Tomato and pepper growers ask us for a cart that sprays both crop rows by itself, so that nobody has to walk through the mist. It is a self-propelled sprayer cart that runs on the greenhouse's heating pipes.

1. Volume is 150 a year at a middle price. Cost matters, but so does a long life in wet chemicals.
2. It runs on level 50 mm pipes at 550 mm centres, with their tops 90 mm above the row's floor. At the headland the pipes join in a bend of the same height. The path there lies 50 mm below the pipe tops and ends in a 1:10 slope.
3. One worker moves it by hand from row to row.
4. It goes out and back unattended in rows of up to 90 m. Speed is adjustable up to at least 0.5 m/s.
5. The grower's pump stays on the headland. It gives 35 bar and can reach 50 bar, through a G1/2 connection. Spray at least 8 l/min.
6. Spray outlets start no higher than 0.6 m. The top ones can be set by hand to at least 1.6 m.
7. Limits ready for work: 950 mm wide, 1.4 m long, 1.75 m high at the lowest setting, 140 kg.
8. It works three hours on a charge. Growers have 24 V chargers. Drive power is 250 W.
9. If it meets a worker, in either direction, it must stop before anything rigid reaches them, even with a failed controller.
10. It survives a 300 N push and a 400 N lean on the handle, 300 N on the covers, 300 N upwards on any grab point, and 200 N sideways on the spray support 0.9 m up.
11. It stands in spray and is hosed down daily.

We are a sheet-metal and machining shop. There is no money for moulds or casting tools, and bench work on large sheets should stay short.

## Design

**What the row asks for**

All heights are above the row's floor, with the cart on its rails. The cart has three jobs: run on round pipe, cross the pipes' bend, and bring liquid 90 m down a row. I allow 125 kg, or 1,226 N, with a filled hose. Running resistance is estimated at 135 N and needs a test.

| Question | Option | Result |
|---|---|---|
| Liquid | Tank on the cart | 8 l/min for 180 m at 0.5 m/s is 48 l. With 99 kg of cart, less hose and reel, that makes 147 kg before any tank or pump: too heavy |
| | Hose dragged from the headland | 16 kg at a friction of 0.5 adds about 78 N and scuffs the hose |
| | **Reel on the cart** | The hose is laid down and picked up, not dragged |
| Wheel flanges | Inside the pipes | They hang 14 below the tread, but the cart enters with its treads only 10 above the pipes, so they strike the bend |
| | **Outside** | They pass it |
| Driven tread | Bare steel | 650 N at a wet friction of 0.15 gives 98 N: it slips |
| | **TPU tyre** | 650 N at 0.4 gives 260 N |
| Reducer on an 1,800 rpm motor | 15:1 | 0.38 m/s on 60 mm wheels: too slow |
| | **10:1** | 0.565 m/s |

**Getting over the bend**

Four castors stand outside the pipes, 370 from the centre line. On the headland they hold the treads 10 above the pipes, and the slope then sets the wheels down. On the rails the castors hang 30 above the floor.

Nothing between the wheels may hang below 90. The belly pan lies at 94, the chains reach 93, the axle bearings 92.5 and the control panel's lower edge 92. That fixes the reel's height: its flanges have a radius of 166, so its axis lies at 265.

With a worker leaning on the handle, the near castors carry about 1,070 N and the far ones 556 N. If an uneven path lifts one far castor, one near castor takes (1,070 + 556) / 2 = 813 N. At the near arm's lashing hole that gives 813 × 152 / 433 mm³ = 285 MPa. So the 10 mm arms are S355; S235 would yield. A lean on one end of the handle adds 400 × 212 / 740 = 115 N, which makes 928 N, and 326 MPa in the arm. That is only 8% below S355's yield, on an estimated mass, so the hole must go: the arm then sees at most 928 × 172 / 600 mm³ = 266 MPa, at the sill's end. Castors for 80 kg, or 785 N, would fall short, so all four are rated for 125 kg, or 1,226 N.

**Grip and drive**

The batteries and the motor lie near the far axle, which is driven and carries an estimated 650 N. The motor gives that axle 9 N m rated, or 300 N at the tread. Running needs 135 N × 0.03 m = 4.1 N m. Winding the hose adds up to 2.6 N m, 6.7 in all. A 06B chain joins two 15-tooth sprockets, and slots under the gearbox set its tension. Each axle turns in two sealed KFL004 flange bearings.

**A reel that keeps pace**

Eight layers of 21 turns on a 100 mm core hold 103 m of 12 mm hose. I buy 102 m. Three turns always stay on the drum, so about 101 m is usable.

- **Out:** a roller clutch on the driven axle overruns, and the hose turns the drum.
- **Back:** a 15:25 chain winds the empty drum 12% faster than the cart travels. A friction clutch slips the rest away, at 2 faces × 290 N × 0.3 × 25.5 mm = 4.4 N m.
- **Laying:** a self-reversing screw with a lead of 12.5, chained 1:1 to the drum, guides the hose.

The price of this simple drive is about 32 W of slip on a full drum.

**Stopping without the controller**

At full speed the cart holds 125 × 0.565² / 2 = 20 J. The bumper's two springs take about 16 J over their 175 stroke, so springs alone fail. The safety edge's opening contacts therefore sit in series with the contactor coil. When the contactor drops, it cuts the driver's supply and connects a 0.68 ohm resistor across the motor, which brakes with no supply. I estimate 99 to 117 mm to a stop on wet rails. A bridge on the control board would let the cart back away from the end stop, but a failed board could leave the edge bridged. So there is none, and the cart turns back by its distance counter, set to the row's length, short of the end stop. If it does strike the stop, a worker must pull it back by hand.

With the castors turned outwards the cart is 2 × (370 + 22 + 32.5) = 849 wide. A front bar of 600 would leave about 125 bare on each side, so the bar and its edge are 850 wide. A push on the bar's end presses each of the four guide blocks with 425 / (2 × 160) = 1.33 times its force, so friction above 1 / (4 × 1.33) = 0.19 would jam the rods. Acetal on dry steel can reach about 0.3, which jams them under a push more than 2 × 160 / (4 × 0.3) = 267 off the middle. With the blocks 300 apart instead of 160, the limit at the bar's end rises to 300 / (2 × 425) = 0.35.

**Spray pipes and mast**

Each crop row has its own stainless riser with five nozzles at 255 pitch. Ten size 01 tips pass about 9 l/min at 15 bar, and the hose loses about 20 bar. At 50 bar a riser's wall sees 5 × 13 / 3 = 22 MPa.

Both risers hang on a 25 mm square tube that slides 300 in a 30 mm mast. The mast alone would carry 200 N at 60 MPa, but it would put 128 N m into a folded 3 mm beam. Two braces to the handle posts relieve that beam.

**How the pieces are made**

At 150 a year, laser, brake and lathe carry the work.

| Pieces | Material | Process and what it asks |
|---|---|---|
| Panel, side plates, nose, beam, belly pan | S235, 2 and 3 mm | Laser; folded or rolled where needed; bends on an inside radius of one thickness |
| Hood; reel flanges | DC01, 1.5 mm | Rolled; spun |
| Posts, sills, mast | S235 box tube | Sawn |
| Handle | S235 tube 20 × 1.5 | Bent to one loop, one weld |
| Castor arms | S355, 10 mm | Laser; near pair cranked on the brake |
| Wheels | C45 | Turned, tread or tyre seat in one chucking with the bore |
| Idle axle; driven axle | C45; hardened shaft steel | Faced, keyseated, ground; the roller clutch needs the hard skin |
| Reel shaft, risers, bumper rods | Stainless 304 | Sawn, then drilled or turned |
| Slides, combs, clamp shells | Acetal | Sawn or laser-cut, drilled |
| Clutch hub; linings | C45; phenolic laminate | Turned |

Painted steel is powder coated. Most small cut parts are tumbled. The large sheets need their edges brushed, which is bench work I can't avoid.

**Bought parts, cables and hoses**

I buy the gearmotor, bearings, chains, castors, reversing screw, valves, nozzles, hose, swivel, enclosure and two 12 V 40 Ah batteries. Power and signal cables cross the reel bay on a shelf, then run in five combs on the right side plate, away from the reel chain on the left. The feed hose leaves the shaft through a swivel and a strainer outside the hull.

**Assembly and service**

1. Weld and coat the frame; fit the hose guide and the wired box.
2. Lift the axles into their open slots from below; add bearings, wheels and castors.
3. Fit bumper, gearmotor and cables, then drop the reel in from above.
4. Bolt on pedestal, mast, belly pan, braces and spray pipes.
5. Load the batteries, close both lids, wind on the hose and fit the hood.

Lids and hood come off with M6 screws, and nozzle tips with a cap nut.

**Check against the brief**

1. Volume: suits these processes. Price: not costed. Long life in wet chemicals: not shown. Chains, sprockets and guide screw are bare steel, and must prove themselves in the growers' chemicals or be plated or stainless.
2. Rails and bend: met, with 2 to spare above the pipe tops.
3. Moved by one worker: to be tested. With the power off, the braking resistor resists pushing on the rails, so the cart must be switched on to enter or leave a row, with no leg against the edge that is to be added behind.
4. 90 m: met, about 101 m of hose. Turning back short of the end stop: to be tested. The panel has no control for the row's length, so how a worker sets it is still open. Speed: met, 0.565 m/s.
5. G1/2: met. 8 l/min: about 9 expected, to be tested. 50 bar: to be proof tested.
6. Outlets: each limit met by itself. At the lowest setting they start at 494 and 516; raised by 300, the top ones reach 1,814 and 1,836, but the lowest then stand at 794 and 816. Both limits at once: **missed** by 2. Raised by 84, they run from 578 and 600 to 1,598 and 1,620, so the pitch must grow from 255 to 260.
7. Size: met. 850 wide over the front bar, 1,261 long, 1,575 high. Mass: 125 kg estimated, to be weighed.
8. 24 V and 250 W: met. Three hours: to be tested. The motor gives 4.1 of its 9 N m on the way out and up to 6.7 on the way back, 5.4 on average, and so takes about 0.6 × 14 A × 3 h = 25 Ah. Valves and contactor take 0.87 A × 3 h = 2.6 more. That makes 28 of the roughly 32 Ah that 40 Ah lead-acid batteries give in so short a time: a small margin. If a measured run takes more than 32, the batteries and their tray must grow.
9. Contact ahead: to be tested up to 267 off the middle, and **missed** beyond, where dry rods can jam and leave the bar rigid. The guide blocks must stand 300 apart, on longer rods. The edge stops the cart without the board, its 850 cover the cart's 849, and the stop takes up to 117 of the 175 stroke. Contact behind: **missed**. There the cart only slows to a creep for the last 2 m. The handle end needs a sprung edge as wide as the front one, in the same coil circuit. Its stroke must be worked out for the 139 of length that are left, which may cost speed above 0.5 m/s, by a smaller motor sprocket, since a failed board could ignore the speed knob. Both edges are to be tested out to their ends, where a push could jam the rods.
10. Handle lean: met by the handle, 400 N × 138 mm / 375 mm³ = 147 MPa in one leg, and at most 400 N × 425 mm / 4 / 375 mm³ = 113 MPa in the crossbar; the castors' 1,226 N cover the 928 N of an uneven path and a lean on one end, and they and their arms are to be tested at it. Push: met, at most 85 MPa there. Mast: its tube sees 60 MPa even without the braces; its foot and the beam are to be tested. Covers and grab handle: to be tested. 300 N upwards on the push handle: met, less than the lean. On the front bar's end: **missed**. One 16 mm rod takes 300 × 645 / 440 = 440 N, and 440 N × 376 mm / 402 mm³ = 412 MPa, where 304 yields at about 210. The rods must be 22 thick, with blocks and springs to suit.
11. Spray and washing: to be tested.

Two limits remain. The 10:1 worm doesn't lock, so the cart holds still only on level rails. And it should be parked on its castors, because hot pipes soften the tyres. Their grip on hot pipes is to be tested too.

The model that follows doesn't have the safety edge behind, the wider spacing of the guide blocks, the thicker rods, the arms without a hole or the longer nozzle pitch yet, and all of them hold up its release.

design.py (build123d, millimetres) builds the pieces and their assembly, and ends with product, the parts list, where each made piece names the folder of its shop programs. Its other words: bodies: what moves as one, the first standing still; joins: how the copies of a body hold; joints: a tree, each at 0 in the pose drawn; after: joints that move first; holds_by: the pair that keeps a setting, or hand, or load; lifts_off: kept on by its weight, or free to be pulled out; stops: copies that meet at the end of a range; couples: gears, screws, belts and cables; springs: their two ends; cables: drawn only; order: each copy with the way it comes from, and how far; show: about six seconds of the product at work; comes_out: pulls right out; yearly: how many are made in a year; spec: the ratings, loads, sizes and flows of such a product; drives: what moves each axis; tools: tool points with their payload; unit: two parts of one bought reducer or screw. Part 1 of 6:

FILE: design.py
"""Hose-fed sprayer cart for greenhouse pipe rails.

x runs across the rails, y along them from the near panel to the nose, z up from the floor.
"""
import math

from build123d import *


X, Y, Z = Vector(1, 0, 0), Vector(0, 1, 0), Vector(0, 0, 1)
ON = (Align.CENTER, Align.CENTER, Align.MIN)
UNDER = (Align.CENTER, Align.CENTER, Align.MAX)
CUT = Mode.SUBTRACT
SIDES = (-1, 1)


def sin(degrees):
    return math.sin(math.radians(degrees))


def cos(degrees):
    return math.cos(math.radians(degrees))


# Standards
THIN, SHEET, PLATE = 2, 3, 5  # steel gauges; each is bent on an inside radius of one thickness
EDGE_BREAK = 0.3  # on the cut edges of panel, sides, nose, beam, covers and bumper bar, which are too large to tumble and are brushed
CLEAR = {3: 3.4, 4: 4.5, 5: 5.5, 6: 6.6, 8: 9, 10: 11, 12: 13}  # ISO 273 clearance holes
WASHER = {5: (5.3, 10, 1), 6: (6.4, 12, 1.6), 8: (8.4, 16, 1.6), 10: (10.5, 20, 2)}  # ISO 7089 bore, outside, thickness
END_WASHER = (30, 8.4, 1.5)  # mudguard washer M8: outside, bore, thickness
RIVET_NUT = {5: (7, 10, 1, 9.8, 5.5), 6: (9, 13, 1.5, 11.2, 6.5)}  # hole, head, its thickness, length behind the face as set, thread
G2, G4, G8 = 20.955, 13.157, 9.728  # ISO 228 G1/2, G1/4 and G1/8
G4_STUD, G8_STUD = 10, 6.5  # their male lengths
R8, R8_STUD, RP8_DRILL = G8, 8, 8.6  # ISO 7-1 R1/8, taper 1:16: gauge diameter, male length, and the core of its Rp1/8 port
PITCH = {3: 0.5, 4: 0.7, 5: 0.8, 6: 1, 8: 1.25, 12: 1.75, G2: 1.814, G4: 1.337, G8: 0.907}
KEY_W, KEY_SEAT, KEY_TOP, KEYWAY_TOP = 6, 6.5, 12.5, 12.8  # DIN 6885 on a 20 shaft, radii from its axis
CHAIN_06B = dict(pitch=9.525, roller=6.35, inside=5.72, link=8.5, wide=12, high=8.2, tooth=5.3)  # ISO 606

# Heating pipes that the cart runs on, and the headland from which it is pushed onto them
GAUGE, RAIL_D, RAIL_WALL, RAIL_Z = 550, 50, 2.5, 65
RAIL_TOP = RAIL_Z + RAIL_D / 2  # nothing between the wheels hangs lower, so that the cart passes over the return bend
RAIL_FROM, RAIL_TO = -480, 1740  # a short length of the row
SUPPORT_Y, SUPPORT_L, SUPPORT_W = (-250, 730, 1708), 620, 40
LANDING_W, LANDING_Z, LANDING_Y, LANDING_SLOPE = 860, RAIL_Z - RAIL_D / 2, (-820, -405, -275), 0.1  # its slope lowers the cart from castors to wheels
TRAVEL = (-280, 600)  # on this length of rail; in a greenhouse it runs the hose's 100 m

# Axles and wheels
SHAFT_D, SHAFT_FIT = 20, 19.95  # the bearings' bore; the shafts are ground from bright bar
TREAD_D, TREAD_L, FLANGE_D, FLANGE_AT, WHEEL_L = 60, 55, 88, 57, 66  # the flanges leave 8 of play a side
WHEEL_X, WHEEL_SCREWS = 248, (10, 45)  # inner face; set screws from that face
WHEEL_RECESS, WHEEL_RECESS_D, END_TAP = 6, 32, 17  # for the washer and M8 screw that keep a wheel on its axle
TYRE_BORE, TYRE_L, TYRE_GLUE, TYRE_PROUD, DRIVE_WHEEL_SCREW = 48, 44, 0.1, 1, 50  # polyurethane on the driven wheels
WHEEL_KEY_L, WHEEL_KEY_X, HUB_KEY_L = 50, 277, 20
AXLE_HALF = WHEEL_X + WHEEL_L - WHEEL_RECESS
AXLE_Z, NEAR_Y = RAIL_TOP + TREAD_D / 2, 90
FAR_Y = 648  # driven axle
BEARING_BOLTS, BEARING_FOOT = 90, 12  # UCFL204 on the reel
GRUB_AT, GRUB_ANGLES = 29, (0, 120)  # the screws in a bearing's inner ring
AXLE_BOLTS, AXLE_FOOT, AXLE_BOSS, AXLE_RING_D, AXLE_RING_END, AXLE_GRUB_AT = 71, 8, 55, 27, 22, 18.5  # KFL004 on the axles
SPACER_D, SPACER_BORE, WHEEL_PLAY = 25, 21, 0.3  # a sleeve from bearing to wheel sets the gauge
ROLLER_D, ROLLER_BORE, ROLLER_L = 28, 20.6, 286  # slack hose runs on this sleeve on the idle axle
COLLAR_D, COLLAR_L, COLLAR_X = 32, 14, ROLLER_L / 2 + 0.5  # DIN 705

# Frame
BODY_W, PANEL_BOTTOM, PANEL_TOP = 440, 92, 425
SLOT_W, SLOT_H, SLOT_Z = 300, 20, 157  # only the hose passes here; below the box
SLIT_W, SLIT_H = 304, 5  # for the tongue of the hose guide, and too narrow for a finger
HULL_X = 200
WALL_X = HULL_X - SHEET
BELLY_Z, DECK_Z, NOSE_Y, NOSE_TOP = 98, 283, 696, 238
RAMP_TOP, RAMP_SLOPE, RAMP_END = 390, 14, 402  # the side plates fall from the posts, and step down to the deck
AXLE_SLOT, REEL_SLOT = 36, 24
TUBE_WALL, TUBE_R = 2, 4
SILL_W, SILL_H, SILL_Z = 40, 20, 108
SILL_TOP, SILL_Y = SILL_Z + SILL_H, (THIN + SILL_W / 2, NOSE_Y + SILL_W / 2)
POST_W, POST_D = 30, 20
POST_X, POST_Y, POST_BACK = (BODY_W - POST_W) / 2, THIN + POST_D / 2, THIN + POST_D
HANDLE_D, HANDLE_WALL, HANDLE_W, HANDLE_L, HANDLE_R, HANDLE_GAP = 20, 1.5, 425, 190, 40, 0.5
HANDLE_Y, HANDLE_Z, HANDLE_SLOPE = 30, 451, 33  # its far bar; it rises towards the worker
POST_TOP = HANDLE_Z + ((HANDLE_Y - POST_Y) * sin(HANDLE_SLOPE) - HANDLE_D / 2 - SHEET) / cos(HANDLE_SLOPE)
ARM_T, ARM_W, ARM_R, ARM_ROOT, ARM_CRANK, ARM_RISE, ARM_EYE = 10, 36, 13, 160, (266, 324), 16, 240
CASTOR_X, CASTOR_D, CASTOR_W, CASTOR_H, CASTOR_TRAIL = 370, 65, 32, 84, 22
CASTOR_Z, FAR_SILL_Z = SILL_Z - ARM_T + ARM_RISE, SILL_Z + ARM_RISE  # the far arms are straight
TAB_L, TAB_W, TAB_T, TAB_HOLE = 24, 22, 6, 14  # tapped tabs for hood, lids and battery bar
LID_TAB_Y, NOSE_TAB_ANGLES = (450, 590), (15, 90, 165)
LID_FROM, LID_OVER, LID_LIP, LID_LIP_W, UPSTAND_W = 409, 3, 20, 370, 300  # lips against the beam, and an upstand under the hood
SEAL_T, SEAL_W, SEAL_GAP, SEAL_AT = 4, 10, 3, 11  # sponge strips, squeezed by a quarter
GRIP_D, GRIP_W, GRIP_H, GRIP_R, GRIP_Y, GRIP_TAP = 16, 184, 48, 28, 555, 16
RAMP_PLANE = Plane((0, POST_BACK, RAMP_TOP), x_dir=X, z_dir=(0, sin(RAMP_SLOPE), cos(RAMP_SLOPE)))
RAMP, RAMP_FOOT = Location(RAMP_PLANE), RAMP_TOP - (RAMP_END - POST_BACK) * sin(RAMP_SLOPE) / cos(RAMP_SLOPE)
HOOD_X, HOOD_T, HOOD_R, HOOD_FROM, HOOD_RISE, HOOD_END = 155, 1.5, 170, THIN + SEAL_GAP, -4, 60  # rolled round the reel; angles from its top
HOOD_TAIL = 67  # laps over the battery lid's upstand
HOOD_SCREWS, SHOULDER_FROM, FLAP_AT, FLAP_W, FLAP_H = (25, 305), -17, 226, 64, 38  # along the ramp; a flap closes the reel's slot
PAN_Z, PAN_Y, PAN_LIP_Y, PAN_LIP_Z, PAN_END_W, PAN_END_Z = 94, (4, 762), (182, 570), 118, 300, 107  # closes the hull from below
PAN_SCREW_Y, PAN_SCREW_Z, PAN_DRAINS = (205, 385, 545), 108, (8, 240, 210)  # drains: size and spacing
PAN_WINDOW, PAN_WINDOW_Y, PAN_TAPER = (20, 72), FAR_Y + 4, (60, 20)  # the chains dip into windows; the far corners follow the nose
NOSE_NOTCH = 12.5  # degrees, round the far sill and its arms

# Bumper; its stroke is longer than the cart takes to stop on wet rails
BUMPER_W, BUMPER_T, BUMPER_H, BUMPER_Z, BUMPER_STROKE = 850, 20, 30, 135, 175  # covers the castors when they are turned outwards
BUMPER_Y, BUMPER_TOP = NOSE_Y + HULL_X + BUMPER_STROKE, 172  # back of its bar
BUMPER_SCREWS, BUMPER_LEAD, BUMPER_NIPPLE = (-350, -210, -70, 70, 210, 350), 150, 9  # along x
RUNNER_L, RUNNER_W, RUNNER_H, RUNNER_BOLTS, RUNNER_Y = 20, 40, 46, 30, (525, 685)  # the blocks that its rods slide in
PUSH_D, PUSH_PLAY, PUSH_X, PUSH_Z = 16, 0.5, HULL_X + RUNNER_W / 2, 160
PUSH_L, SPRING_Y = BUMPER_Y - RUNNER_Y[0] + RUNNER_L / 2, RUNNER_Y[1] + RUNNER_L / 2
SPRING_D, SPRING_WIRE, SPRING_COILS, SPRING_FREE, SPRING_L = 22, 2, 70, 475, BUMPER_Y - SPRING_Y  # 25 N each, and 70 N at the stroke's end

# Batteries
BATTERY_W, BATTERY_L, BATTERY_H, BATTERY_GAP = 165, 197, 170, 2  # 12 V 40 Ah block
BATTERY_Y, BATTERY_Z = 511, BELLY_Z + THIN
BATTERY_TOP, BATTERY_X = BATTERY_Z + BATTERY_H, (BATTERY_W + BATTERY_GAP) / 2
POLE_X, POLE_Y, POLE_SINK, POLE_D, POLE_H = 58, 60, 14, 16, 12
TRAY_PLAY, TRAY_H, TRAY_WALL, TRAY_WING, STOP_L, STOP_H = 2.5, 30, 316, 150, 120, 20
TRAY_X = 2 * BATTERY_X - BATTERY_GAP / 2 + TRAY_PLAY
PAD_T, PAD_GAP, PAD_L, PAD_X, BAR_W, BAR_L = 6, 4, 48, 140, 30, 386

# Drive
DRIVE_TEETH, DRIVE_LINKS, DRIVE_X = 15, 54, -55
MOTOR_PLATE_Y, MOTOR_PLATE_Z, MOTOR_SLOT, MOTOR_BOLTS, MOTOR_TAP, MOTOR_LEAD_Y = 765, 102, 17, (42, 52), 16, 752
MOTOR_FOOT, OUTPUT_H, WORM_OFFSET, GEARBOX_W, GEARBOX_L, MOTOR_D, MOTOR_L = MOTOR_PLATE_Z + PLATE, 47, 40, 64, 76, 76, 156
OUTPUT_Z = MOTOR_FOOT + OUTPUT_H
OUTPUT_Y = FAR_Y + math.sqrt(((DRIVE_LINKS - DRIVE_TEETH) / 2 * CHAIN_06B["pitch"]) ** 2 - (OUTPUT_Z - AXLE_Z) ** 2)
HUB_06B, HUB_SCREW = (34, 25), 14  # sprocket hubs: diameter, length; set screw from the teeth
HUB_KEY_AT = 11  # middle of a sprocket's key, from the teeth
TARGET_X, TARGET_D = 168, 42  # smooth magnetic wheel of the distance sensor

# Reel, under the hood
REEL_Y, REEL_Z = 236, 265
HOSE_D, HOSE_BORE, HOSE_LEAD, COIL_TURNS, COIL_LAYERS, CORE_D = 12, 7.5, 12.5, 21, 8, 100  # the layers cross, and hold 103 m
REEL_HALF, COIL_D = (COIL_TURNS + 1) * HOSE_LEAD / 2, CORE_D + 2 * COIL_LAYERS * HOSE_D
DISH_T, DISH_FLAT, DISH_RIM, DISH_FLARE, DISH_BEND = 1.5, 156, 166, 7, 10
PORT_X, WINDOW_FROM, WINDOW_TO, WINDOW_ANGLES = 119, 108, 130, (52, 196)  # the hose leaves the core along a tangent; angles from the core's seam
SPANNER_FROM, SPANNER_ANGLES = 75, (230, 248)  # slot through which an open spanner turns the gooseneck's nut, clear of the flange
NECK_D, NECK_WALL, NECK_LEGS, NECK_R, NECK_ANGLE, STUD_SEAT, STUD_H = 8, 1, (18, 10), 16, 150, 10.5, 20.5  # gooseneck, and the coupling that it stands in
CLIP_ANGLE, CLIP_T, CLIP_W, CLIP_SCREW, POCKET_X, POCKET_R = 30, 0.8, 12, 13.5, 97, 65  # the clip that anchors the hose, and its room in the coil
REEL_HUB_D, REEL_HUB_L, REEL_HUB_RIM, REEL_HUB_RIM_T, REEL_HUB_SPIGOT = 40, 19, 60, 4, 3
REEL_HUB_BORE, REEL_HUB_SCREW, REEL_HUB_X = 20.2, 13, REEL_HALF + DISH_T
REEL_SHAFT_HALF, REEL_SHAFT_BORE, REEL_SHAFT_TAP = 235, 8, 13  # the wall takes five full turns of the outlet's thread
PORT_MOUTH, PORT_TAP, PORT_DEPTH, STUD_GAP = 12.5, 10.1, 11.5, 1.5  # the outlet's countersink, tap and drill; room under the coupling's hexagon when it is tight
REEL_TEETH, FREEWHEEL_TEETH, REEL_LINKS, REEL_CHAIN_X = 25, 15, 112, -181
ONE_WAY_D, ONE_WAY_L, ONE_WAY_PLAY, ONE_WAY_PRESS = 26, 26, 0.3, 0.02  # roller clutch HFL2026, on a seat of 20 h6 and in a bore of N6
ONE_WAY_X = REEL_CHAIN_X + (HUB_06B[1] - CHAIN_06B["tooth"]) / 2
PUCK_D, PUCK_L, PUCK_AT, PUCK_SLOT, PUCK_SLOT_Z = 40, 22, (372, 258), 50, 246  # slid down, it takes up more than a link of the reel chain
CLUTCH_D, CLUTCH_SLEEVE, CLUTCH_PITCH, CLUTCH_FLANGE, CLUTCH_THREAD = 64, 35, 1.5, 9.5, 15.5
CLUTCH_L, CLUTCH_BORE, LINING_T, CLUTCH_NUT_H = 28, 35.3, 3, 8  # sleeve length; bore of the rings on it
CLUTCH_SLOT_FROM, CLUTCH_SLOT_DEPTH, CLUTCH_BUSH_D, CLUTCH_PLAY = 7.5, 2.5, 39, 0.3  # the pressure plate's tongue slides in the slot
CLUTCH_BUSH_BORE, CLUTCH_BUSH_L = CLUTCH_SLEEVE + 0.1, PLATE - 2 * CLUTCH_PLAY
CLUTCH_SPRING_D, CLUTCH_SPRING_BORE, CLUTCH_SPRING_T, CLUTCH_SPRINGS = 61.5, 35.5, 0.7, 2  # nested
CLUTCH_SPRING_H, CLUTCH_SPRING_FREE = 1.2, 1.8  # 145 N each, so that the linings slip at 4.4 N m
CLUTCH_X = REEL_CHAIN_X - PLATE / 2 - LINING_T  # friction face of the hub

# Hose guide, behind the near panel
GUIDE_Y, GUIDE_TEETH, GUIDE_LINKS, GUIDE_CHAIN_X = 46, 15, 56, 171
GUIDE_TRAVEL = COIL_TURNS * HOSE_LEAD / 2  # to each side of the middle
SCREW_Z = REEL_Z + math.sqrt(((GUIDE_LINKS - GUIDE_TEETH) / 2 * CHAIN_06B["pitch"]) ** 2 - (REEL_Y - GUIDE_Y) ** 2)
ROD_Z, ROD_D, JOURNAL_D, ACETAL_PLAY = 200, 12, 16, 0.2
BLOCK_T, BLOCK_W, BLOCK_END, BLOCK_BOLTS, BLOCK_SLIDE = 15, 32, 17, (222, 268), (-5, 1)  # the blocks slide in slots to set the chain
SLIDER_W, FOLLOWER_W, SLIDER_H, SLIDER_BOLTS = 64, 32, 48, 34  # the slider is over half as long as it lies below the screw, and so doesn't cock
CARRIAGE_W, CARRIAGE_Z, CARRIAGE_NOSE, HOSE_Z = 60, 133, -68, 158
TONGUE_W, TONGUE_Y, EYE_D, EYE_MOUTH, SLIDER_FOOT = 36, -24, 16, 19, 144  # the hose slides in the acetal eye, clear of the steel
CARRIAGE_Y, CARRIAGE_TOP = GUIDE_Y - BLOCK_W / 2 - SHEET, CARRIAGE_Z + SHEET  # web and rollers pass the panel 25 or more away
PULLEY_D, PULLEY_L, PULLEY_BORE, PULLEY_X, PULLEY_Y, PULLEY_PIN = 22, 24.5, 8.2, 19, -38, 25
MARKER_D, MARKER_L = 13, 80  # stainless ferrule by which the home sensor knows the hose's end
COIL_MARKER_L = 20  # those that wind on the drum are short, and so don't kink the hose
SADDLE_W, SADDLE_L, SADDLE_H, SADDLE_SCREWS = 12, 40, HOSE_Z - MARKER_D / 2 - CARRIAGE_TOP, (-36, -52)  # keeps the hose off the slot's edge
SLEEVE_D, SLEEVE_L, SLEEVE_Y, SLEEVE_DROOP, COUPLING_D, COUPLING_L = 22, 70, -72, 18, 30, 24
HOME_Y, HOME_SCREWS = -14, 18  # the sensor lies under the hose

# Mast
MAST_Y, MAST_W, MAST_TOP = 656, 30, 924
BEAM_W, BEAM_RIBS, BEAM_END, BEAM_SCREWS, BEAM_SCREW_Z, BEAM_PLAY = 88, (25, 49), 35, 40, 263, 0.3  # the far rib closes the step to the nose
BEAM_Y, BEAM_TOP = 660, DECK_Z + THIN
BEAM_FACES = [BEAM_Y + side * BEAM_W / 2 for side in SIDES]
FEED_X, GROMMET_HOLE, WEEP_D, WEEP_Z = 75, 20, 8, 5  # the pedestal drains outside the hull
PEDESTAL_W, PEDESTAL_WALL, PEDESTAL_R = 70, 3, 6
FOOT_W, FOOT_TOP, FOOT_APRONS, FOOT_SCREW_Z, FOOT_SCREWS, FOOT_PLAY = 96, 378, (58, 72), (352, 316), 44, 0.5
PEDESTAL_TOP, FOOT_SEAT = FOOT_TOP - SHEET - FOOT_PLAY, PEDESTAL_W / 2 + RIVET_NUT[6][2] + SHEET
FOOT_FACE = {-1: -FOOT_SEAT, 1: FOOT_SEAT + FOOT_PLAY}  # shims take up the play under the far apron
KNOB_Z, BOSS_D, BOSS_L = 767, 14, 8
SLIDE_W, LIFT, STOP_D = 25, 300, 5  # the sliding tube stands on the mast's foot, and a screw in its slot ends the lift
CLAMP_W, CLAMP_H, CLAMP_T, CLAMP_Z, CLAMP_BOLTS = 60, 44, PLATE, 949, (40, 26)
SHELL_T, SHELL_GAP = 14, 0.5  # half shells round the risers
BRACE_D, BRACE_WALL, BRACE_FLAT, BRACE_EYE, BRACE_SLOPE = 18, 1.5, 32, 13, 38
VENT_D, VENT_AT = 4, 75  # in the underside of each brace
BRACE_FOOT_X, BRACE_HEAD_X, BRACE_HEAD_Y = 203, 32, MAST_Y - 17
LUG_W, LUG_Z, LUG_LEG, LUG_L, LUG_HOLE = 26, 425, 26, 52, 39
APEX_W, APEX_L = 90, 28
BRACE_PLANE = Plane((0, POST_BACK + SHEET / 2, LUG_Z), x_dir=X, z_dir=(0, -sin(BRACE_SLOPE), cos(BRACE_SLOPE)))
BRACE_RUN = (BRACE_HEAD_Y - BRACE_PLANE.origin.Y) / cos(BRACE_SLOPE)  # along the slope, to the upper bolts
BRACE_L = math.hypot(BRACE_RUN - LUG_HOLE, BRACE_FOOT_X - BRACE_HEAD_X) + 2 * BRACE_EYE

# Liquid side
MANIFOLD_FROM, MANIFOLD_TO, MANIFOLD_D, MANIFOLD_H, MANIFOLD_BORE, MANIFOLD_Z = -95, 135, 25, 20, 10, 342
MANIFOLD_Y, MANIFOLD_TAP, INLET_X, INLET_LEAN = MAST_Y + FOOT_FACE[1] + MANIFOLD_D / 2, 12, 90, 20
VALVE_X, VALVE_L, TAIL_L, ELBOW_AXIS, ELBOW_L = 33, 42, 28, 12, 30  # the valves swing past each other as they are screwed in
FEED_Y = MANIFOLD_Y - MANIFOLD_D / 2 - ELBOW_AXIS
BALL_VALVE_L, BALL_VALVE_STEM, LEVER_L, COUPLER_L, COCK_L, COCK_STEM = 50, 38, 64, 30, 62, 42
RISER_D, RISER_WALL, RISER_PORT, BRAZE_GAP = 16, 1.5, 5, 0.1  # behind the mast
NOZZLE_Z, NOZZLE_PITCH, NOZZLES, STAGGER = 505, 255, 5, 22
RISER_END = 28  # beyond the outer nozzles
RISER_L = (NOZZLES - 1) * NOZZLE_PITCH + 2 * RISER_END
RISER_Y = [MAST_Y + SLIDE_W / 2 + (2 * SHELL_T + SHELL_GAP) * k for k in (0.5, 1.5)]
RISER_Z = [NOZZLE_Z - RISER_END + side * STAGGER / 2 for side in SIDES]
NOZZLE_BORE, NOZZLE_BODY, NOZZLE_TIP = 0.7, 5, 16  # ten of them pass 9 l/min at 15 bar, and the hose loses 20 bar
CAP_THREAD, CAP_END = 14, NOZZLE_BODY + 5  # M14 x 1 under a nozzle's cap nut
HOLDER_W, HOLDER_REACH, BUSH_L, BUSH_SPIGOT = 20, 18, 6, 7
SWIVEL_X, SWIVEL_D, SWIVEL_OUT, STRAINER_L = 258, 32, 26, 78
STRAINER_END = REEL_Y + SWIVEL_OUT + STRAINER_L
STAY_Y, STAY_W, STAY_LEG, STAY_SCREWS, STAY_SCREW_AT, STAY_HOLE = STRAINER_END - 9, 52, 34, 36, 22, 30
WALL_HOSE_Y = STRAINER_END + ELBOW_AXIS + 4

# Sensors and wiring in the hull
RAIL_SENSOR_Y, RAIL_SENSOR_D, RAIL_SENSOR_GAP, RAIL_SENSOR_L = 306, 30, 25, 62  # a second one rides on the bumper, ahead of the wheels
BRACKET_W, BRACKET_Z, BRACKET_LEG, BRACKET_SCREWS, BRACKET_SCREW_Z = 48, 150, 30, 20, 130
COUNTER_D, COUNTER_L, COUNTER_Y, COUNTER_BRACKET_Y, COUNTER_SCREW_Y = 12, 40, NEAR_Y + TARGET_D / 2 + 1.5, 137, (155, 168)
COUNTER_BRACKET_W, COUNTER_LEG = 28, 39
LEAD_HOLE, LEAD_AT, LOOM_X, LOOM_Z = 12.2, (360, 132), (-VALVE_X, VALVE_X, 125, 155), 268  # glands M12 in the right side plate and the beam's far rib
JUNCTION_Y, JUNCTION_Z, JUNCTION_L, JUNCTION_H, JUNCTION_T, JUNCTION_SCREWS, PORT_PITCH = 232, 135, 104, 40, 20, 88, 13
FUSE_Y, FUSE_Z, FUSE_L, FUSE_W, FUSE_T, FUSE_SCREWS = BATTERY_Y + POLE_Y, 230, 56, 20, 12, 42
LANE_X, LANES = WALL_X - 6, dict(plus=224, minus=214, motor=203, signal=188)  # heights of the cables along the wall
CABLE_D = dict(plus=6, minus=6, motor=9, signal=8)
COMB_Y, COMB_T, COMB_H, COMB_SCREW_Z, COMB_END = (170, 298, 425, 625), 12, 15, (175, 234), 7
DROP_Z, DROP_SHIFT = 250, -100  # a fifth comb lies level and holds the cables where they come down, each at y = its lane + the shift
SHELF_X, SHELF_Y, SHELF_Z, SHELF_LIP, SHELF_LIP_X = (-125, 188), 66, 344, 20, 138  # carries the cables over the guide screw, clear of the reel

# Control box; its own frame has x to the right, y up and z towards the worker
BOX_W, BOX_H, BOX_D, BOX_Z, BOX_R, BOX_WALL, CASE_D = 266, 204, 110, 315.5, 16, 3, 78
FACE_W, FACE_H, FACE_SINK = 240, 184, 1.5
FACE_Z = BOX_D - FACE_SINK
BOX_LUGS, LUG_T, LATCH_Y, LATCH_L = (286, 180), 4, 70, 26
COLUMN, ROWS = 69, (64, 23, -18)
BUTTON_HOLE, LEGEND_W, LEGEND_H, LEGEND_UP, LEGEND_T = 22.3, 42, 39, 3.5, 0.5  # IEC 60947-5-1 hole
ROCKER_CUT, METER_CUT, POT_HOLE, BLOCK_DEPTH = (30, 22), (50, 17), 8.2, 48
BUTTONS = dict(start=(-1, 0), test=(1, 0), home=(1, 1), stop=(0, 0), spray=(0, 1), direction=(0, 2))  # column, row
POT_AT, ROCKER_AT, METER_AT = (-1, 1), (-1, 2), (1, 2)
GLAND_X, GLAND_Y, GLAND_HOLE = dict(plus=-100, minus=-70, motor=-40, signal=60), 72, 26
LOOP_X, CHARGER_X, LOOP_DEPTH = -35, 90, 45  # gland and socket in the underside
LOOP_LEFT, LOOP_TOP, LOOP_BOTTOM = -110, 175, 116  # the loop rolls along as the guide moves
CHASSIS_W, CHASSIS_H, CHASSIS_Y, CHASSIS_Z, CHASSIS_SCREWS = 236, 136, -17, 9, (220, 120)
CHASSIS_TOP, UNIT_Z = CHASSIS_Z + THIN, CHASSIS_Z + 4
FUSES_AT, FUSES_SCREWS, FUSES_SHELF = (10, 68), 46, (68, 40)
DRIVER_AT, DRIVER_SIZE, DRIVER_SCREWS = (-66, -42), (70, 56), 60
CONTACTOR_AT, CONTACTOR_SCREWS, STUD_Z = (-70, 14), 56, 16
RESISTOR_AT, RESISTOR_SIZE, RESISTOR_SCREWS, RESISTOR_SHELF = (-62, -80), (44, 16, 12), 66, (88, 20)  # brakes the motor when the contactor drops
BOARD_AT, BOARD_W, BOARD_H, BOARD_T, BOARD_SCREWS, STANDOFF_H = (40, -17), 124, 120, 1.6, (114, 110), 8
PLUG_PITCH, PLUG_WIRE = dict(PH=2, XH=2.5, VH=3.96), dict(PH=1.4, XH=1.6, VH=1.8)  # JST series, and the insulation that their contacts take
PLUGS = dict(  # first pin on the board, series, ways, and the ways that have a wire; only plugs of one pin-out are alike
    start=((-46, -52), "XH", 2, (0, 1)), home=((-34, -52), "XH", 2, (0, 1)), test=((-22, -52), "XH", 2, (0, 1)),
    spray=((-10, -52), "XH", 3, (0, 1, 2)), direction=((5, -52), "XH", 3, (0, 1, 2)), speed=((20, -52), "PH", 3, (0, 1, 2)),
    hose=((35, -52), "XH", 5, (0, 2, 4)), supply=((-55, 42), "VH", 2, (0, 1)), meter=((-55, 28), "PH", 2, (0, 1)),
    stop=((-55, 14), "VH", 3, (0, 2)), coil=((-55, 0), "XH", 4, (0, 3)), driver=((-55, -28), "PH", 4, (0, 1, 3)),
    field=((8, 52), "XH", 9, range(9)))


# ---------------------------------------------------------------- shared outlines
def at(origin, z=Z, x=None):
    """A place, by its origin and the ways in which the piece's z and x point."""
    return Location(Plane(origin, x_dir=x, z_dir=z))


def grid(wide, high, middle=(0, 0)):
    return [(middle[0] + i * wide / 2, middle[1] + j * high / 2) for j in SIDES for i in SIDES]


def folded(corners, thickness, plane=Plane.XZ, radius=None):
    """The section of bent sheet, by the corners of its middle line."""
    with BuildSketch(plane) as section:
        with BuildLine():
            FilletPolyline(*corners, radius=(radius or thickness) + thickness / 2)
        trace(line_width=thickness)
    return section.sketch.clean()


def break_edges(sheet, thickness, size, fold=None):
    """Breaks outline and cut-outs on both faces of a sheet, but not in the plane where it runs on into a fold; size 0 leaves it as the laser cuts it."""
    faces = [face for face in sheet.faces() if 2 * face.area > thickness * sum(edge.length for edge in face.edges())]
    edges = [edge for face in faces for edge in face.edges() if not edge.is_closed and not (fold and fold.contains(edge @ 0.5))]
    if size:
        chamfer([edge for edge in edges if sum(edge.is_same(other) for other in edges) == 1], size)


def half_section(*corners):
    """Half the section of a round piece, as (radius, height) corners."""
    with BuildSketch(Plane.XZ) as section:
        with BuildLine():
            Polyline(*corners, close=True)
        make_face()
    return section.sketch


def box_section(wide, deep, wall=TUBE_WALL, radius=TUBE_R):
    with BuildSketch() as section:
        RectangleRounded(wide, deep, radius)
        RectangleRounded(wide - 2 * wall, deep - 2 * wall, radius - wall, mode=CUT)
    return section.sketch


def ring(outside, inside, plane=Plane.XY):
    with BuildSketch(plane) as section:
        Circle(outside / 2)
        Circle(inside / 2, mode=CUT)
    return section.sketch


def hexagon(flats, z=0):
    with BuildSketch(Plane.XY.offset(z)) as section:
        RegularPolygon(flats / 2, 6, major_radius=False)
    return section.sketch


def keyway():
    with BuildSketch() as section:
        Rectangle(KEYWAY_TOP, KEY_W, align=(Align.MIN, Align.CENTER))
    return section.sketch


def pitch_radius(chain, teeth):
    return chain["pitch"] / 2 / sin(180 / teeth)


def toothed(chain, teeth, z):
    """An ISO 606 sprocket's outline, with a roller's seat on +x."""
    pitch_r, seat = pitch_radius(chain, teeth), 0.53 * chain["roller"]
    tip_r, lean = pitch_r + 0.3 * chain["roller"], 32 + 90 / teeth
    mouth = Vector(pitch_r - seat * sin(lean), seat * cos(lean))
    tip = mouth + Vector(cos(lean), sin(lean)) * chain["roller"]
    with BuildSketch(mode=Mode.PRIVATE) as gap:
        with BuildLine():
            ThreePointArc(mouth, (pitch_r - seat, 0), (mouth.X, -mouth.Y))
            Polyline((mouth.X, -mouth.Y), (tip.X, -tip.Y), tip, mouth)
        make_face()
    with BuildSketch(Plane.XY.offset(z)) as outline:
        Circle(tip_r)
        with PolarLocations(0, teeth):
            add(gap.sketch, mode=CUT)
    return outline.sketch


class ChainDrive:
    """A roller chain in (y, z): clockwise round two sprockets, the first with its key upright, and on its way back under a puck if it has one."""

    def __init__(self, chain, start, teeth, end, end_teeth, links, puck=None):
        self.chain, pitch = chain, chain["pitch"]
        wheels = [(Vector(start), pitch_radius(chain, teeth), teeth), (Vector(end), pitch_radius(chain, end_teeth), end_teeth)]
        if puck:
            radius = math.hypot((PUCK_D + chain["high"]) / 2, pitch / 2)
            wheels.append((Vector(puck), -radius, -2 * math.pi * radius / pitch))
        pairs = list(zip(wheels, wheels[1:] + wheels[:1]))
        angles = [math.degrees(math.atan2((b - a).Y, (b - a).X) - math.asin((ra - rb) / (b - a).length)) + 90 for (a, ra, _), (b, rb, _) in pairs]

        def on(wheel, angle):
            return wheel[0] + Vector(cos(angle), sin(angle)) * wheel[1]

        runs = [(on(b, angle) - on(a, angle)).length / pitch for (a, b), angle in zip(pairs, angles)]
        turns = [(into - onward) % math.copysign(360, b[1]) for (_, b), into, onward in zip(pairs, angles, angles[1:] + angles[:1])]
        wraps = [turn * b[2] / 360 for (_, b), turn in zip(pairs, turns)]
        self.slack = (links - sum(runs) - sum(wraps)) * pitch
        runs[-1] += self.slack / pitch
        s = (angles[0] - 90) * teeth / 360 % 1
        self.end_angle, self.pins = angles[0] - (s - runs[0]) * 360 / end_teeth, []
        for (a, b), angle, run, wrap in zip(pairs, angles, runs, wraps):
            while s < run + wrap:
                self.pins.append(on(a, angle) + (on(b, angle) - on(a, angle)) * (s / run) if s < run else on(b, angle - (s - run) * 360 / b[2]))
                s += 1
            s -= run + wrap


NEAR, FAR, REEL, OUTPUT, SCREW = (NEAR_Y, AXLE_Z), (FAR_Y, AXLE_Z), (REEL_Y, REEL_Z), (OUTPUT_Y, OUTPUT_Z), (GUIDE_Y, SCREW_Z)
DRIVE = ChainDrive(CHAIN_06B, FAR, DRIVE_TEETH, OUTPUT, DRIVE_TEETH, DRIVE_LINKS)
WIND = ChainDrive(CHAIN_06B, FAR, FREEWHEEL_TEETH, REEL, REEL_TEETH, REEL_LINKS, PUCK_AT)
TRAVERSE = ChainDrive(CHAIN_06B, REEL, GUIDE_TEETH, SCREW, GUIDE_TEETH, GUIDE_LINKS)

# Hole patterns that two pieces share
BEARING_HOLES = [(REEL_Y + s * BEARING_BOLTS / 2, REEL_Z) for s in SIDES]
AXLE_HOLES = [(y + s * AXLE_BOLTS / 2, AXLE_Z) for y in (NEAR_Y, FAR_Y) for s in SIDES]
BEAM_HOLES = [(BEAM_Y + s * BEAM_SCREWS / 2, BEAM_SCREW_Z) for s in SIDES]
BLOCK_HOLES = [(GUIDE_Y, z) for z in BLOCK_BOLTS]
RUNNER_HOLES = [(y, PUSH_Z + s * RUNNER_BOLTS / 2) for y in RUNNER_Y for s in SIDES]
STAY_HOLES = [(STAY_Y - STAY_SCREW_AT, REEL_Z + s * STAY_SCREWS / 2) for s in SIDES]
BRACKET_HOLES = [(RAIL_SENSOR_Y + s * BRACKET_SCREWS / 2, BRACKET_SCREW_Z) for s in SIDES]
BUMPER_TAPS = [(GAUGE / 2 + s * BRACKET_SCREWS / 2, BRACKET_SCREW_Z) for s in SIDES]  # x, z
COUNTER_HOLES = [(y, AXLE_Z) for y in COUNTER_SCREW_Y]
JUNCTION_HOLES = [(JUNCTION_Y + s * JUNCTION_SCREWS / 2, JUNCTION_Z) for s in SIDES]
FUSE_HOLES = [(FUSE_Y + s * FUSE_SCREWS / 2, FUSE_Z) for s in SIDES]
COMB_HOLES = [(y, z) for y in COMB_Y for z in COMB_SCREW_Z] + [(z + DROP_SHIFT, DROP_Z) for z in COMB_SCREW_Z]
PAN_HOLES = [(y, PAN_SCREW_Z) for y in PAN_SCREW_Y]
MOUNT_HOLES = STAY_HOLES + BRACKET_HOLES + COUNTER_HOLES + JUNCTION_HOLES + FUSE_HOLES + COMB_HOLES  # M5, in the right side plate
LID_HOLES = [(s * (WALL_X - TAB_HOLE), y) for y in LID_TAB_Y for s in SIDES]
NOSE_TAB_R = math.sqrt(WALL_X ** 2 - (TAB_W / 2) ** 2)
NOSE_HOLES = [((NOSE_TAB_R - TAB_HOLE) * cos(a), (NOSE_TAB_R - TAB_HOLE) * sin(a)) for a in NOSE_TAB_ANGLES]
MOTOR_HOLES = grid(*MOTOR_BOLTS, (0, OUTPUT_Y))
HOOD_TABS = [RAMP * Pos(s * WALL_X, along, 0) * Rot(0, 0, 90 + 90 * s) for along in HOOD_SCREWS for s in SIDES]
FOOT_HOLES = [(s * FOOT_SCREWS / 2, side, z) for side, z in zip(SIDES, FOOT_SCREW_Z) for s in SIDES]  # x, face, z
DRIVER_HOLES = [(DRIVER_AT[0] + s * DRIVER_SCREWS / 2, DRIVER_AT[1]) for s in SIDES]
CONTACTOR_HOLES = [(CONTACTOR_AT[0] + s * CONTACTOR_SCREWS / 2, CONTACTOR_AT[1]) for s in SIDES]
RESISTOR_HOLES = [(RESISTOR_AT[0] + s * RESISTOR_SCREWS / 2, RESISTOR_AT[1]) for s in SIDES]
UNIT_HOLES = DRIVER_HOLES + CONTACTOR_HOLES + [(FUSES_AT[0] + s * FUSES_SCREWS / 2, FUSES_AT[1]) for s in SIDES]
CHASSIS_HOLES, STANDOFF_HOLES = grid(*CHASSIS_SCREWS, (0, CHASSIS_Y)), grid(*BOARD_SCREWS, BOARD_AT)
WHEEL_KEYS = [(s * WHEEL_KEY_X, WHEEL_KEY_L) for s in SIDES]  # keyseats: x, length
IDLE_KEYS = WHEEL_KEYS + [(TARGET_X + HUB_KEY_AT, HUB_KEY_L)]
DRIVEN_KEYS = WHEEL_KEYS + [(DRIVE_X - HUB_KEY_AT, HUB_KEY_L)]
REEL_KEYS = [(x, HUB_KEY_L) for x in (CLUTCH_X + 1, -REEL_HUB_X - HUB_KEY_L / 2, REEL_HUB_X + HUB_KEY_L / 2, GUIDE_CHAIN_X + HUB_KEY_AT)]


def on_face(spot):
    """Where a control stands on the lid, by its column and row."""
    return spot[0] * COLUMN, ROWS[spot[1]]


# ---------------------------------------------------------------- frame
def make_near_panel(edge_break=EDGE_BREAK):
    with BuildPart() as panel:
        with BuildSketch() as outline:
            with Locations((0, PANEL_BOTTOM)):
                Rectangle(BODY_W, PANEL_TOP - PANEL_BOTTOM, align=(Align.CENTER, Align.MIN))
            fillet(outline.vertices().group_by(Axis.Y)[0], 12)
            with Locations((0, SLOT_Z)):
                RectangleRounded(SLOT_W, SLOT_H, 5, mode=CUT)
            with Locations((0, CARRIAGE_Z + SHEET / 2)):
                RectangleRounded(SLIT_W, SLIT_H, 1, mode=CUT)
            with Locations(*grid(*BOX_LUGS, (0, BOX_Z))):
                Circle(CLEAR[6] / 2, mode=CUT)
            with Locations(*[(x, BOX_Z + GLAND_Y) for x in GLAND_X.values()]):
                Circle(GLAND_HOLE / 2, mode=CUT)
        extrude(amount=THIN)
        break_edges(panel, THIN, edge_break)
    return panel.part


def make_sill():
    with BuildPart() as sill:
        extrude(box_section(SILL_W, SILL_H), amount=BODY_W / 2, both=True)
    return sill.part


def make_post():
    height = POST_TOP - SILL_TOP
    with BuildPart() as post:
        extrude(box_section(POST_W, POST_D), amount=height + POST_D)
        split(bisect_by=Plane((0, 0, height), z_dir=(0, sin(HANDLE_SLOPE), cos(HANDLE_SLOPE))), keep=Keep.BOTTOM)
    return post.part


def make_post_cap():
    with BuildPart() as cap:
        with BuildSketch():
            RectangleRounded(POST_W, round(POST_D / cos(HANDLE_SLOPE)), TUBE_R)
        extrude(amount=SHEET)
    return cap.part


def make_handle():
    """One tube bent to a loop; its ends meet in the middle of the far bar and are welded."""
    half = HANDLE_W / 2
    with BuildPart() as handle:
        with BuildLine() as path:
            FilletPolyline((0, 0), (half, 0), (half, -HANDLE_L), (-half, -HANDLE_L), (-half, 0), (-HANDLE_GAP, 0), radius=HANDLE_R)
        sweep(ring(HANDLE_D, HANDLE_D - 2 * HANDLE_WALL, Plane.YZ), path.line)
    return handle.part


def side_outline():
    """What both side plates share, in (y, z)."""
    sill_back = THIN + SILL_W
    with BuildSketch() as outline:
        with BuildLine():
            Polyline((POST_BACK, SILL_TOP), (sill_back, SILL_TOP), (sill_back, BELLY_Z), (NOSE_Y, BELLY_Z), (NOSE_Y, DECK_Z),
                     (RAMP_END, DECK_Z), (RAMP_END, RAMP_FOOT), (POST_BACK, RAMP_TOP), close=True)
        make_face()
        for (y, z), way, wide in ((NEAR, -1, AXLE_SLOT), (FAR, -1, AXLE_SLOT), (REEL, 1, REEL_SLOT)):  # the axles rise into open slots, and the reel's shaft drops into one
            with Locations((y, z + way * DECK_Z / 2)):
                SlotCenterToCenter(DECK_Z, wide, rotation=90, mode=CUT)
        with Locations(*BEARING_HOLES):
            Circle(CLEAR[10] / 2, mode=CUT)
        with Locations(*AXLE_HOLES):
            Circle(CLEAR[8] / 2, mode=CUT)
        with Locations(*BEAM_HOLES, *RUNNER_HOLES):
            Circle(CLEAR[6] / 2, mode=CUT)
        with Locations(*[(y + sum(BLOCK_SLIDE) / 2, z) for y, z in BLOCK_HOLES]):
            SlotCenterToCenter(BLOCK_SLIDE[1] - BLOCK_SLIDE[0], CLEAR[6], mode=CUT)
        with Locations(*PAN_HOLES):
            Circle(RIVET_NUT[5][0] / 2, mode=CUT)
    return outline.sketch


def make_left_side(edge_break=EDGE_BREAK):
    with BuildPart() as side:
        with BuildSketch():
            add(side_outline())
            with Locations((PUCK_AT[0], PUCK_SLOT_Z)):
                SlotOverall(PUCK_SLOT, CLEAR[8], rotation=90, mode=CUT)
        extrude(amount=SHEET, dir=Z)
        break_edges(side, SHEET, edge_break)
    return side.part


def make_right_side(edge_break=EDGE_BREAK):
    with BuildPart() as side:
        extrude(side_outline(), amount=SHEET, dir=Z)
        break_edges(side, SHEET, edge_break)
        with Locations(*MOUNT_HOLES):
            Hole(CLEAR[5] / 2)
        with Locations((WALL_HOSE_Y, REEL_Z)):
            Hole(GROMMET_HOLE / 2)
        with Locations(LEAD_AT):
            Hole(LEAD_HOLE / 2)
    return side.part


NOSE_NOTCH_Z = (CASTOR_Z - 1, FAR_SILL_Z + SILL_H)


def make_nose():
    """A rolled half round; its ends are notched round the far sill and its arms."""
    with BuildPart() as nose:
        revolve(half_section((WALL_X, BELLY_Z), (HULL_X, BELLY_Z), (HULL_X, NOSE_TOP), (WALL_X, NOSE_TOP)), Axis.Z, 180)
        low, high = NOSE_NOTCH_Z
        notch = half_section((WALL_X - 1, low), (HULL_X + 1, low), (HULL_X + 1, high), (WALL_X - 1, high))
        for start in (0, 180 - NOSE_NOTCH):
            revolve(notch.rotate(Axis.Z, start), Axis.Z, NOSE_NOTCH, mode=CUT)
        break_edges(nose, SHEET, EDGE_BREAK)
    return nose.part


def make_motor_plate():
    with BuildPart() as plate:
        with BuildSketch() as outline:
            Circle(WALL_X)
            split(bisect_by=Plane((0, MOTOR_PLATE_Y - NOSE_Y, 0), z_dir=Y))
            with Locations(*[(x, y - NOSE_Y) for x, y in MOTOR_HOLES]):
                SlotOverall(MOTOR_SLOT, CLEAR[8], rotation=90, mode=CUT)  # to tension the chain
        extrude(amount=PLATE)
    return plate.part


def make_battery_tray():
    """Two wings of its floor reach the side plates; its walls stop short of the reel chain and the bearings' bolts."""
    half = BATTERY_L / 2 + TRAY_PLAY + THIN / 2
    with BuildPart() as tray:
        extrude(folded([(-half, TRAY_H), (-half, THIN / 2), (half, THIN / 2), (half, TRAY_H)], THIN, Plane.YZ), amount=TRAY_WALL / 2, both=True)
        Box(2 * TRAY_X, 2 * half - 3 * THIN, THIN, align=ON)
        Box(2 * WALL_X, TRAY_WING, THIN, align=ON)
        with GridLocations(BATTERY_W / 2, BATTERY_L / 2, 4, 2):
            Hole(10 / 2)  # drains
    return tray.part


def make_battery_stop():
    with BuildPart() as stop:
        with BuildSketch() as outline:
            Rectangle(STOP_L, STOP_H, align=(Align.CENTER, Align.MIN))
            fillet(outline.vertices().group_by(Axis.Y)[-1], 5)
        extrude(amount=SHEET)
    return stop.part


def make_tab():
    with BuildPart() as tab:
        with BuildSketch() as outline:
            Rectangle(TAB_L, TAB_W, align=(Align.MIN, Align.CENTER))
            fillet(outline.vertices().group_by(Axis.X)[-1], 5)
        extrude(amount=-TAB_T)
        with Locations((TAB_HOLE, 0)):
            Hole(6 / 2)
    return tab.part


def make_cable_shelf():
    """Stands out from the near panel; the cables leave it beyond the end of its lip."""
    lip = SHELF_Y - THIN / 2
    with BuildPart() as shelf:
        with Locations((SHELF_X[0], THIN, 0)):
            Box(SHELF_X[1] - SHELF_X[0], SHELF_Y - 3 * THIN, THIN, align=Align.MIN)
        fillet(shelf.edges().filter_by(Axis.Z).group_by(Axis.X)[-1].sort_by(Axis.Y)[-1], 8)
        extrude(folded([(THIN, THIN / 2), (lip, THIN / 2), (lip, SHELF_LIP)], THIN, Plane.YZ.offset(SHELF_X[0])), amount=SHELF_LIP_X - SHELF_X[0], dir=X)
    return shelf.part

def make_castor_arm():
    """Origin on the cart's centre line, under the sill."""
    low, high = -ARM_T / 2, ARM_RISE - ARM_T / 2
    with BuildPart() as arm:
        extrude(folded([(ARM_ROOT, low), (ARM_CRANK[0], low), (ARM_CRANK[1], high), (CASTOR_X + ARM_W / 2, high)], ARM_T, radius=ARM_R), amount=ARM_W / 2, both=True)
        fillet(arm.edges().filter_by(Axis.Z).group_by(Axis.X)[-1], ARM_W / 2 - 1)
        with Locations((CASTOR_X, 0, high)):
            Hole(CLEAR[12] / 2)
        with Locations((ARM_EYE, 0)):
            Hole(ARM_T / 2)  # lashing eye
    return arm.part


def make_far_castor_arm():
    """Origin on the cart's centre line, under the sill."""
    with BuildPart() as arm:
        with BuildSketch() as outline:
            with Locations((ARM_ROOT, 0)):
                Rectangle(CASTOR_X + ARM_W / 2 - ARM_ROOT, ARM_W, align=(Align.MIN, Align.CENTER))
            fillet(outline.vertices().group_by(Axis.X)[-1], ARM_W / 2 - 1)
            with Locations((CASTOR_X, 0)):
                Circle(CLEAR[12] / 2, mode=CUT)
        extrude(amount=-ARM_T)
    return arm.part


def make_brace_lug():
    """Origin at the bend, with the sloping leg along y."""
    with BuildPart() as lug:
        leg = (-LUG_LEG * sin(BRACE_SLOPE), -LUG_LEG * cos(BRACE_SLOPE))
        extrude(folded([leg, (0, 0), (LUG_L, 0)], SHEET, Plane.YZ), amount=LUG_W / 2, both=True)
        fillet(lug.edges().filter_by(Axis.Z).group_by(Axis.Y)[-1], 6)
        with Locations((0, LUG_HOLE)):
            Hole(CLEAR[8] / 2)
    return lug.part


# ---------------------------------------------------------------- covers
def lid_lip(edge, way, end, edge_break, wide=LID_LIP_W):
    """A lip that is folded from a lid's edge at y = edge, towards way, and up or down to z = end."""
    middle = edge + way * 1.5 * THIN
    with BuildPart() as lip:
        extrude(folded([(edge - way * 2 * THIN, THIN / 2), (middle, THIN / 2), (middle, end)], THIN, Plane.YZ), amount=wide / 2, both=True)
        break_edges(lip, THIN, edge_break)
    return lip.part


def make_battery_lid(edge_break=EDGE_BREAK):
    edge = BEAM_FACES[0] - SEAL_GAP - 2 * THIN
    with BuildPart() as lid:
        with BuildSketch():
            with Locations((0, LID_FROM)):
                RectangleRounded(2 * (HULL_X + LID_OVER), edge - LID_FROM, 4, align=(Align.CENTER, Align.MIN))
        extrude(amount=THIN)
        break_edges(lid, THIN, edge_break)
        add(lid_lip(edge, 1, THIN - LID_LIP, edge_break))
        add(lid_lip(LID_FROM, -1, LID_LIP, edge_break, UPSTAND_W))
        with Locations(*LID_HOLES):
            Hole(CLEAR[6] / 2)
        with Locations(*[(s * GRIP_W / 2, GRIP_Y) for s in SIDES]):
            Hole(CLEAR[8] / 2)
    return lid.part


def make_grip():
    with BuildPart() as grip:
        with BuildLine(Plane.XZ) as path:
            FilletPolyline((-GRIP_W / 2, 0), (-GRIP_W / 2, GRIP_H), (GRIP_W / 2, GRIP_H), (GRIP_W / 2, 0), radius=GRIP_R)
        with BuildSketch():
            with Locations((-GRIP_W / 2, 0)):
                Circle(GRIP_D / 2)
        sweep(path=path.line)
        with GridLocations(GRIP_W, 0, 2, 1):
            Cylinder(8 / 2, GRIP_TAP, align=ON, mode=CUT)
    return grip.part


def make_nose_lid(edge_break=EDGE_BREAK):
    edge = BEAM_FACES[1] - NOSE_Y + SEAL_GAP + 2 * THIN
    with BuildPart() as lid:
        with BuildSketch() as outline:
            Circle(HULL_X + LID_OVER)
            split(bisect_by=Plane((0, edge, 0), z_dir=Y))
            fillet(outline.vertices(), 4)
            with Locations(*NOSE_HOLES):
                Circle(CLEAR[6] / 2, mode=CUT)
        extrude(amount=THIN)
        break_edges(lid, THIN, edge_break)
        add(lid_lip(edge, -1, LID_LIP, edge_break))
    return lid.part


def on_hood(angle, radius=HOOD_R):
    """A point of the hood's rolled part as (y, z), by its angle from the top towards the nose."""
    return Vector(REEL_Y + radius * sin(angle), REEL_Z + radius * cos(angle))


def on_hood_front(y):
    """A point inside the hood's flat part, as (y, z)."""
    start = on_hood(HOOD_RISE)
    return Vector(y, start.Y + (start.X - y) * sin(HOOD_RISE) / cos(HOOD_RISE))


def on_hood_tail(along, radius=HOOD_R):
    """A point of the flat that follows the rolled part, as (y, z)."""
    return on_hood(HOOD_END, radius) + Vector(cos(HOOD_END), -sin(HOOD_END)) * along


def make_hood():
    front, up, middle = on_hood_front(HOOD_FROM), Vector(sin(HOOD_RISE), cos(HOOD_RISE)) * HOOD_T, (HOOD_RISE + HOOD_END) / 2
    with BuildPart() as hood:
        with BuildSketch(Plane.YZ):
            with BuildLine():
                inner, outer = (ThreePointArc(*[on_hood(a, r) for a in (HOOD_RISE, middle, HOOD_END)]) for r in (HOOD_R, HOOD_R + HOOD_T))
                Polyline(inner @ 0, front, front + up, outer @ 0)
                Polyline(inner @ 1, on_hood_tail(HOOD_TAIL), on_hood_tail(HOOD_TAIL, HOOD_R + HOOD_T), outer @ 1)
            make_face()
        extrude(amount=HOOD_X, both=True)
        break_edges(hood, HOOD_T, EDGE_BREAK)
    return hood.part


def make_right_cheek(edge_break=EDGE_BREAK):
    """The side of the hood, and a shoulder over the chain that lies on the side plate's ramp."""
    foot, wall = 2 * THIN, HOOD_X - THIN / 2
    top, end = (RAMP_PLANE.to_local_coords(Vector(0, p.X, p.Y)) for p in (on_hood_tail(0), on_hood_tail(HOOD_TAIL)))
    length = top.Y + (end.Y - top.Y) * (foot - top.Z) / (end.Z - top.Z) - SHOULDER_FROM
    front, rear = (Vector(p.Y, p.Z) for p in (RAMP_PLANE.from_local_coords((0, SHOULDER_FROM + s, foot)) for s in (0, length)))
    with BuildPart() as cheek:
        shoulder = [(wall, 2 * foot), (wall, THIN / 2), (HULL_X, THIN / 2)]
        extrude(folded(shoulder, THIN, Plane(RAMP * Plane.XZ.offset(-SHOULDER_FROM).location)), amount=length, dir=RAMP_PLANE.y_dir)
        with Locations(RAMP * Pos(POST_X - POST_W / 2 - 2, 2, 0)):  # round the post
            Box(POST_W, 2 * POST_D, 4 * THIN, align=(Align.MIN, Align.MAX, Align.CENTER), mode=CUT)
        break_edges(cheek, THIN, edge_break)
        split(bisect_by=RAMP_PLANE.offset(foot), keep=Keep.BOTTOM)
        with BuildPart() as side:
            with BuildSketch(Plane.YZ.offset(HOOD_X - THIN)):
                with BuildLine():
                    Polyline(on_hood(HOOD_END), rear, front, on_hood_front(front.X), on_hood(HOOD_RISE))
                    ThreePointArc(on_hood(HOOD_RISE), on_hood(HOOD_END / 2), on_hood(HOOD_END))
                make_face()
            extrude(amount=THIN, dir=X)
            break_edges(side, THIN, edge_break, fold=RAMP_PLANE.offset(foot))
        with BuildPart() as flap:
            section = [(HULL_X - 2 * THIN, THIN / 2), (HULL_X + 1.5 * THIN, THIN / 2), (HULL_X + 1.5 * THIN, -FLAP_H)]
            extrude(folded(section, THIN, Plane(RAMP * Plane.XZ.offset(-FLAP_AT).location)), amount=FLAP_W / 2, both=True)
            break_edges(flap, THIN, edge_break)
        with Locations(*[tab * Pos(TAB_HOLE, 0, THIN) for tab in HOOD_TABS[1::2]]):
            Hole(CLEAR[6] / 2, 2 * THIN)
    return cheek.part


def make_left_cheek(edge_break=EDGE_BREAK):
    with BuildPart() as cheek:
        add(make_right_cheek(edge_break))
        mirror(about=Plane.YZ, mode=Mode.REPLACE)
    return cheek.part


def make_belly_pan(edge_break=EDGE_BREAK):
    """Flat; its ends turn up to the near sill and the motor plate, and its lips lie on the rivet nuts."""
    floor, lip = PAN_Z + THIN / 2, HULL_X + RIVET_NUT[5][2] + THIN / 2
    near, far = PAN_Y[0] + THIN / 2, PAN_Y[1] - THIN / 2
    with BuildPart() as pan:
        with BuildSketch(Plane.XY.offset(PAN_Z)):
            wide, start, end = lip - 1.5 * THIN, near + 1.5 * THIN, far - 1.5 * THIN
            with BuildLine():
                half = [(wide, start), (wide, end - PAN_TAPER[0]), (wide - PAN_TAPER[1], end)]
                Polyline(*half, *[(-x, y) for x, y in reversed(half)], close=True)
            make_face()
        extrude(amount=THIN, dir=Z)
        break_edges(pan, THIN, edge_break)
        with BuildPart() as ends:
            extrude(folded([(near, PAN_END_Z), (near, floor), (far, floor), (far, PAN_END_Z)], THIN, Plane.YZ), amount=PAN_END_W / 2, both=True)
            break_edges(ends, THIN, edge_break)
        with BuildPart() as lips:
            trough = folded([(-lip, PAN_LIP_Z), (-lip, floor), (lip, floor), (lip, PAN_LIP_Z)], THIN, Plane.XZ.offset(-PAN_LIP_Y[0]))
            extrude(trough, amount=PAN_LIP_Y[1] - PAN_LIP_Y[0], dir=Y)
            break_edges(lips, THIN, edge_break)
        with Locations(*[at((0, *hole), X) for hole in PAN_HOLES]):
            Hole(CLEAR[5] / 2)
        with BuildSketch(Plane.XY.offset(PAN_Z)):
            with Locations((0, sum(PAN_Y) / 2)):
                with GridLocations(*PAN_DRAINS[1:], 2, 4):
                    Circle(PAN_DRAINS[0] / 2)
            with Locations((DRIVE_X, PAN_WINDOW_Y), (REEL_CHAIN_X, PAN_WINDOW_Y)):
                RectangleRounded(*PAN_WINDOW, 4)
        extrude(amount=THIN, mode=CUT)
        if edge_break:
            chamfer(pan.edges(Select.LAST).filter_by(Plane.XY), edge_break)
    return pan.part


def make_battery_bar():
    with BuildPart() as bar:
        with BuildSketch():
            RectangleRounded(BAR_L, BAR_W, 5)
            with GridLocations(2 * (WALL_X - TAB_HOLE), 0, 2, 1):
                Circle(CLEAR[6] / 2, mode=CUT)
        extrude(amount=PLATE)
    return bar.part


def make_battery_pad():
    """Sponge rubber; the bar squeezes it by a third."""
    with BuildPart() as pad:
        with BuildSketch():
            RectangleRounded(PAD_L, BAR_W, 3)
        extrude(amount=-PAD_T)
    return pad.part


# ---------------------------------------------------------------- bumper
def make_bumper_bar(edge_break=EDGE_BREAK):
    """In (x, z); the safety edge lies on its front, and a rail sensor hangs on its back."""
    low = BUMPER_Z - BUMPER_H / 2
    with BuildPart() as bar:
        with BuildSketch():
            with Locations((0, low)):
                RectangleRounded(BUMPER_W, BUMPER_TOP - low, 8, align=(Align.CENTER, Align.MIN))
        extrude(amount=PLATE)
        with Locations(*[(s * PUSH_X, PUSH_Z) for s in SIDES]):
            Hole(CLEAR[8] / 2)
        with Locations(*[(x, BUMPER_Z) for x in BUMPER_SCREWS]):
            Hole(CLEAR[5] / 2)
        with Locations((BUMPER_LEAD, BUMPER_Z)):
            Hole((BUMPER_NIPPLE + 1) / 2)
        with Locations(*BUMPER_TAPS):
            Hole(5 / 2)
        break_edges(bar, PLATE, edge_break)
    return bar.part


def make_bumper_rod():
    with BuildPart() as rod:
        Cylinder(PUSH_D / 2, PUSH_L)
        chamfer(rod.edges().filter_by(GeomType.CIRCLE), 1)
        with Locations(*[at((0, 0, s * PUSH_L / 2), Z * s) for s in SIDES]):
            Hole(8 / 2, END_TAP)
    return rod.part


def make_bumper_block():
    """The rod slides along z; the bolts lie along y."""
    with BuildPart() as block:
        Box(RUNNER_H, RUNNER_W, RUNNER_L)
        Hole((PUSH_D + PUSH_PLAY) / 2)
        with Locations(*[at((s * RUNNER_BOLTS / 2, 0, 0), Y) for s in SIDES]):
            Hole(CLEAR[6] / 2)
    return block.part


def make_bumper_spring():
    """A coil spring, drawn as the tube that it fills."""
    with BuildPart() as spring:
        extrude(ring(SPRING_D, SPRING_D - 2 * SPRING_WIRE), amount=SPRING_L)
    return spring.part
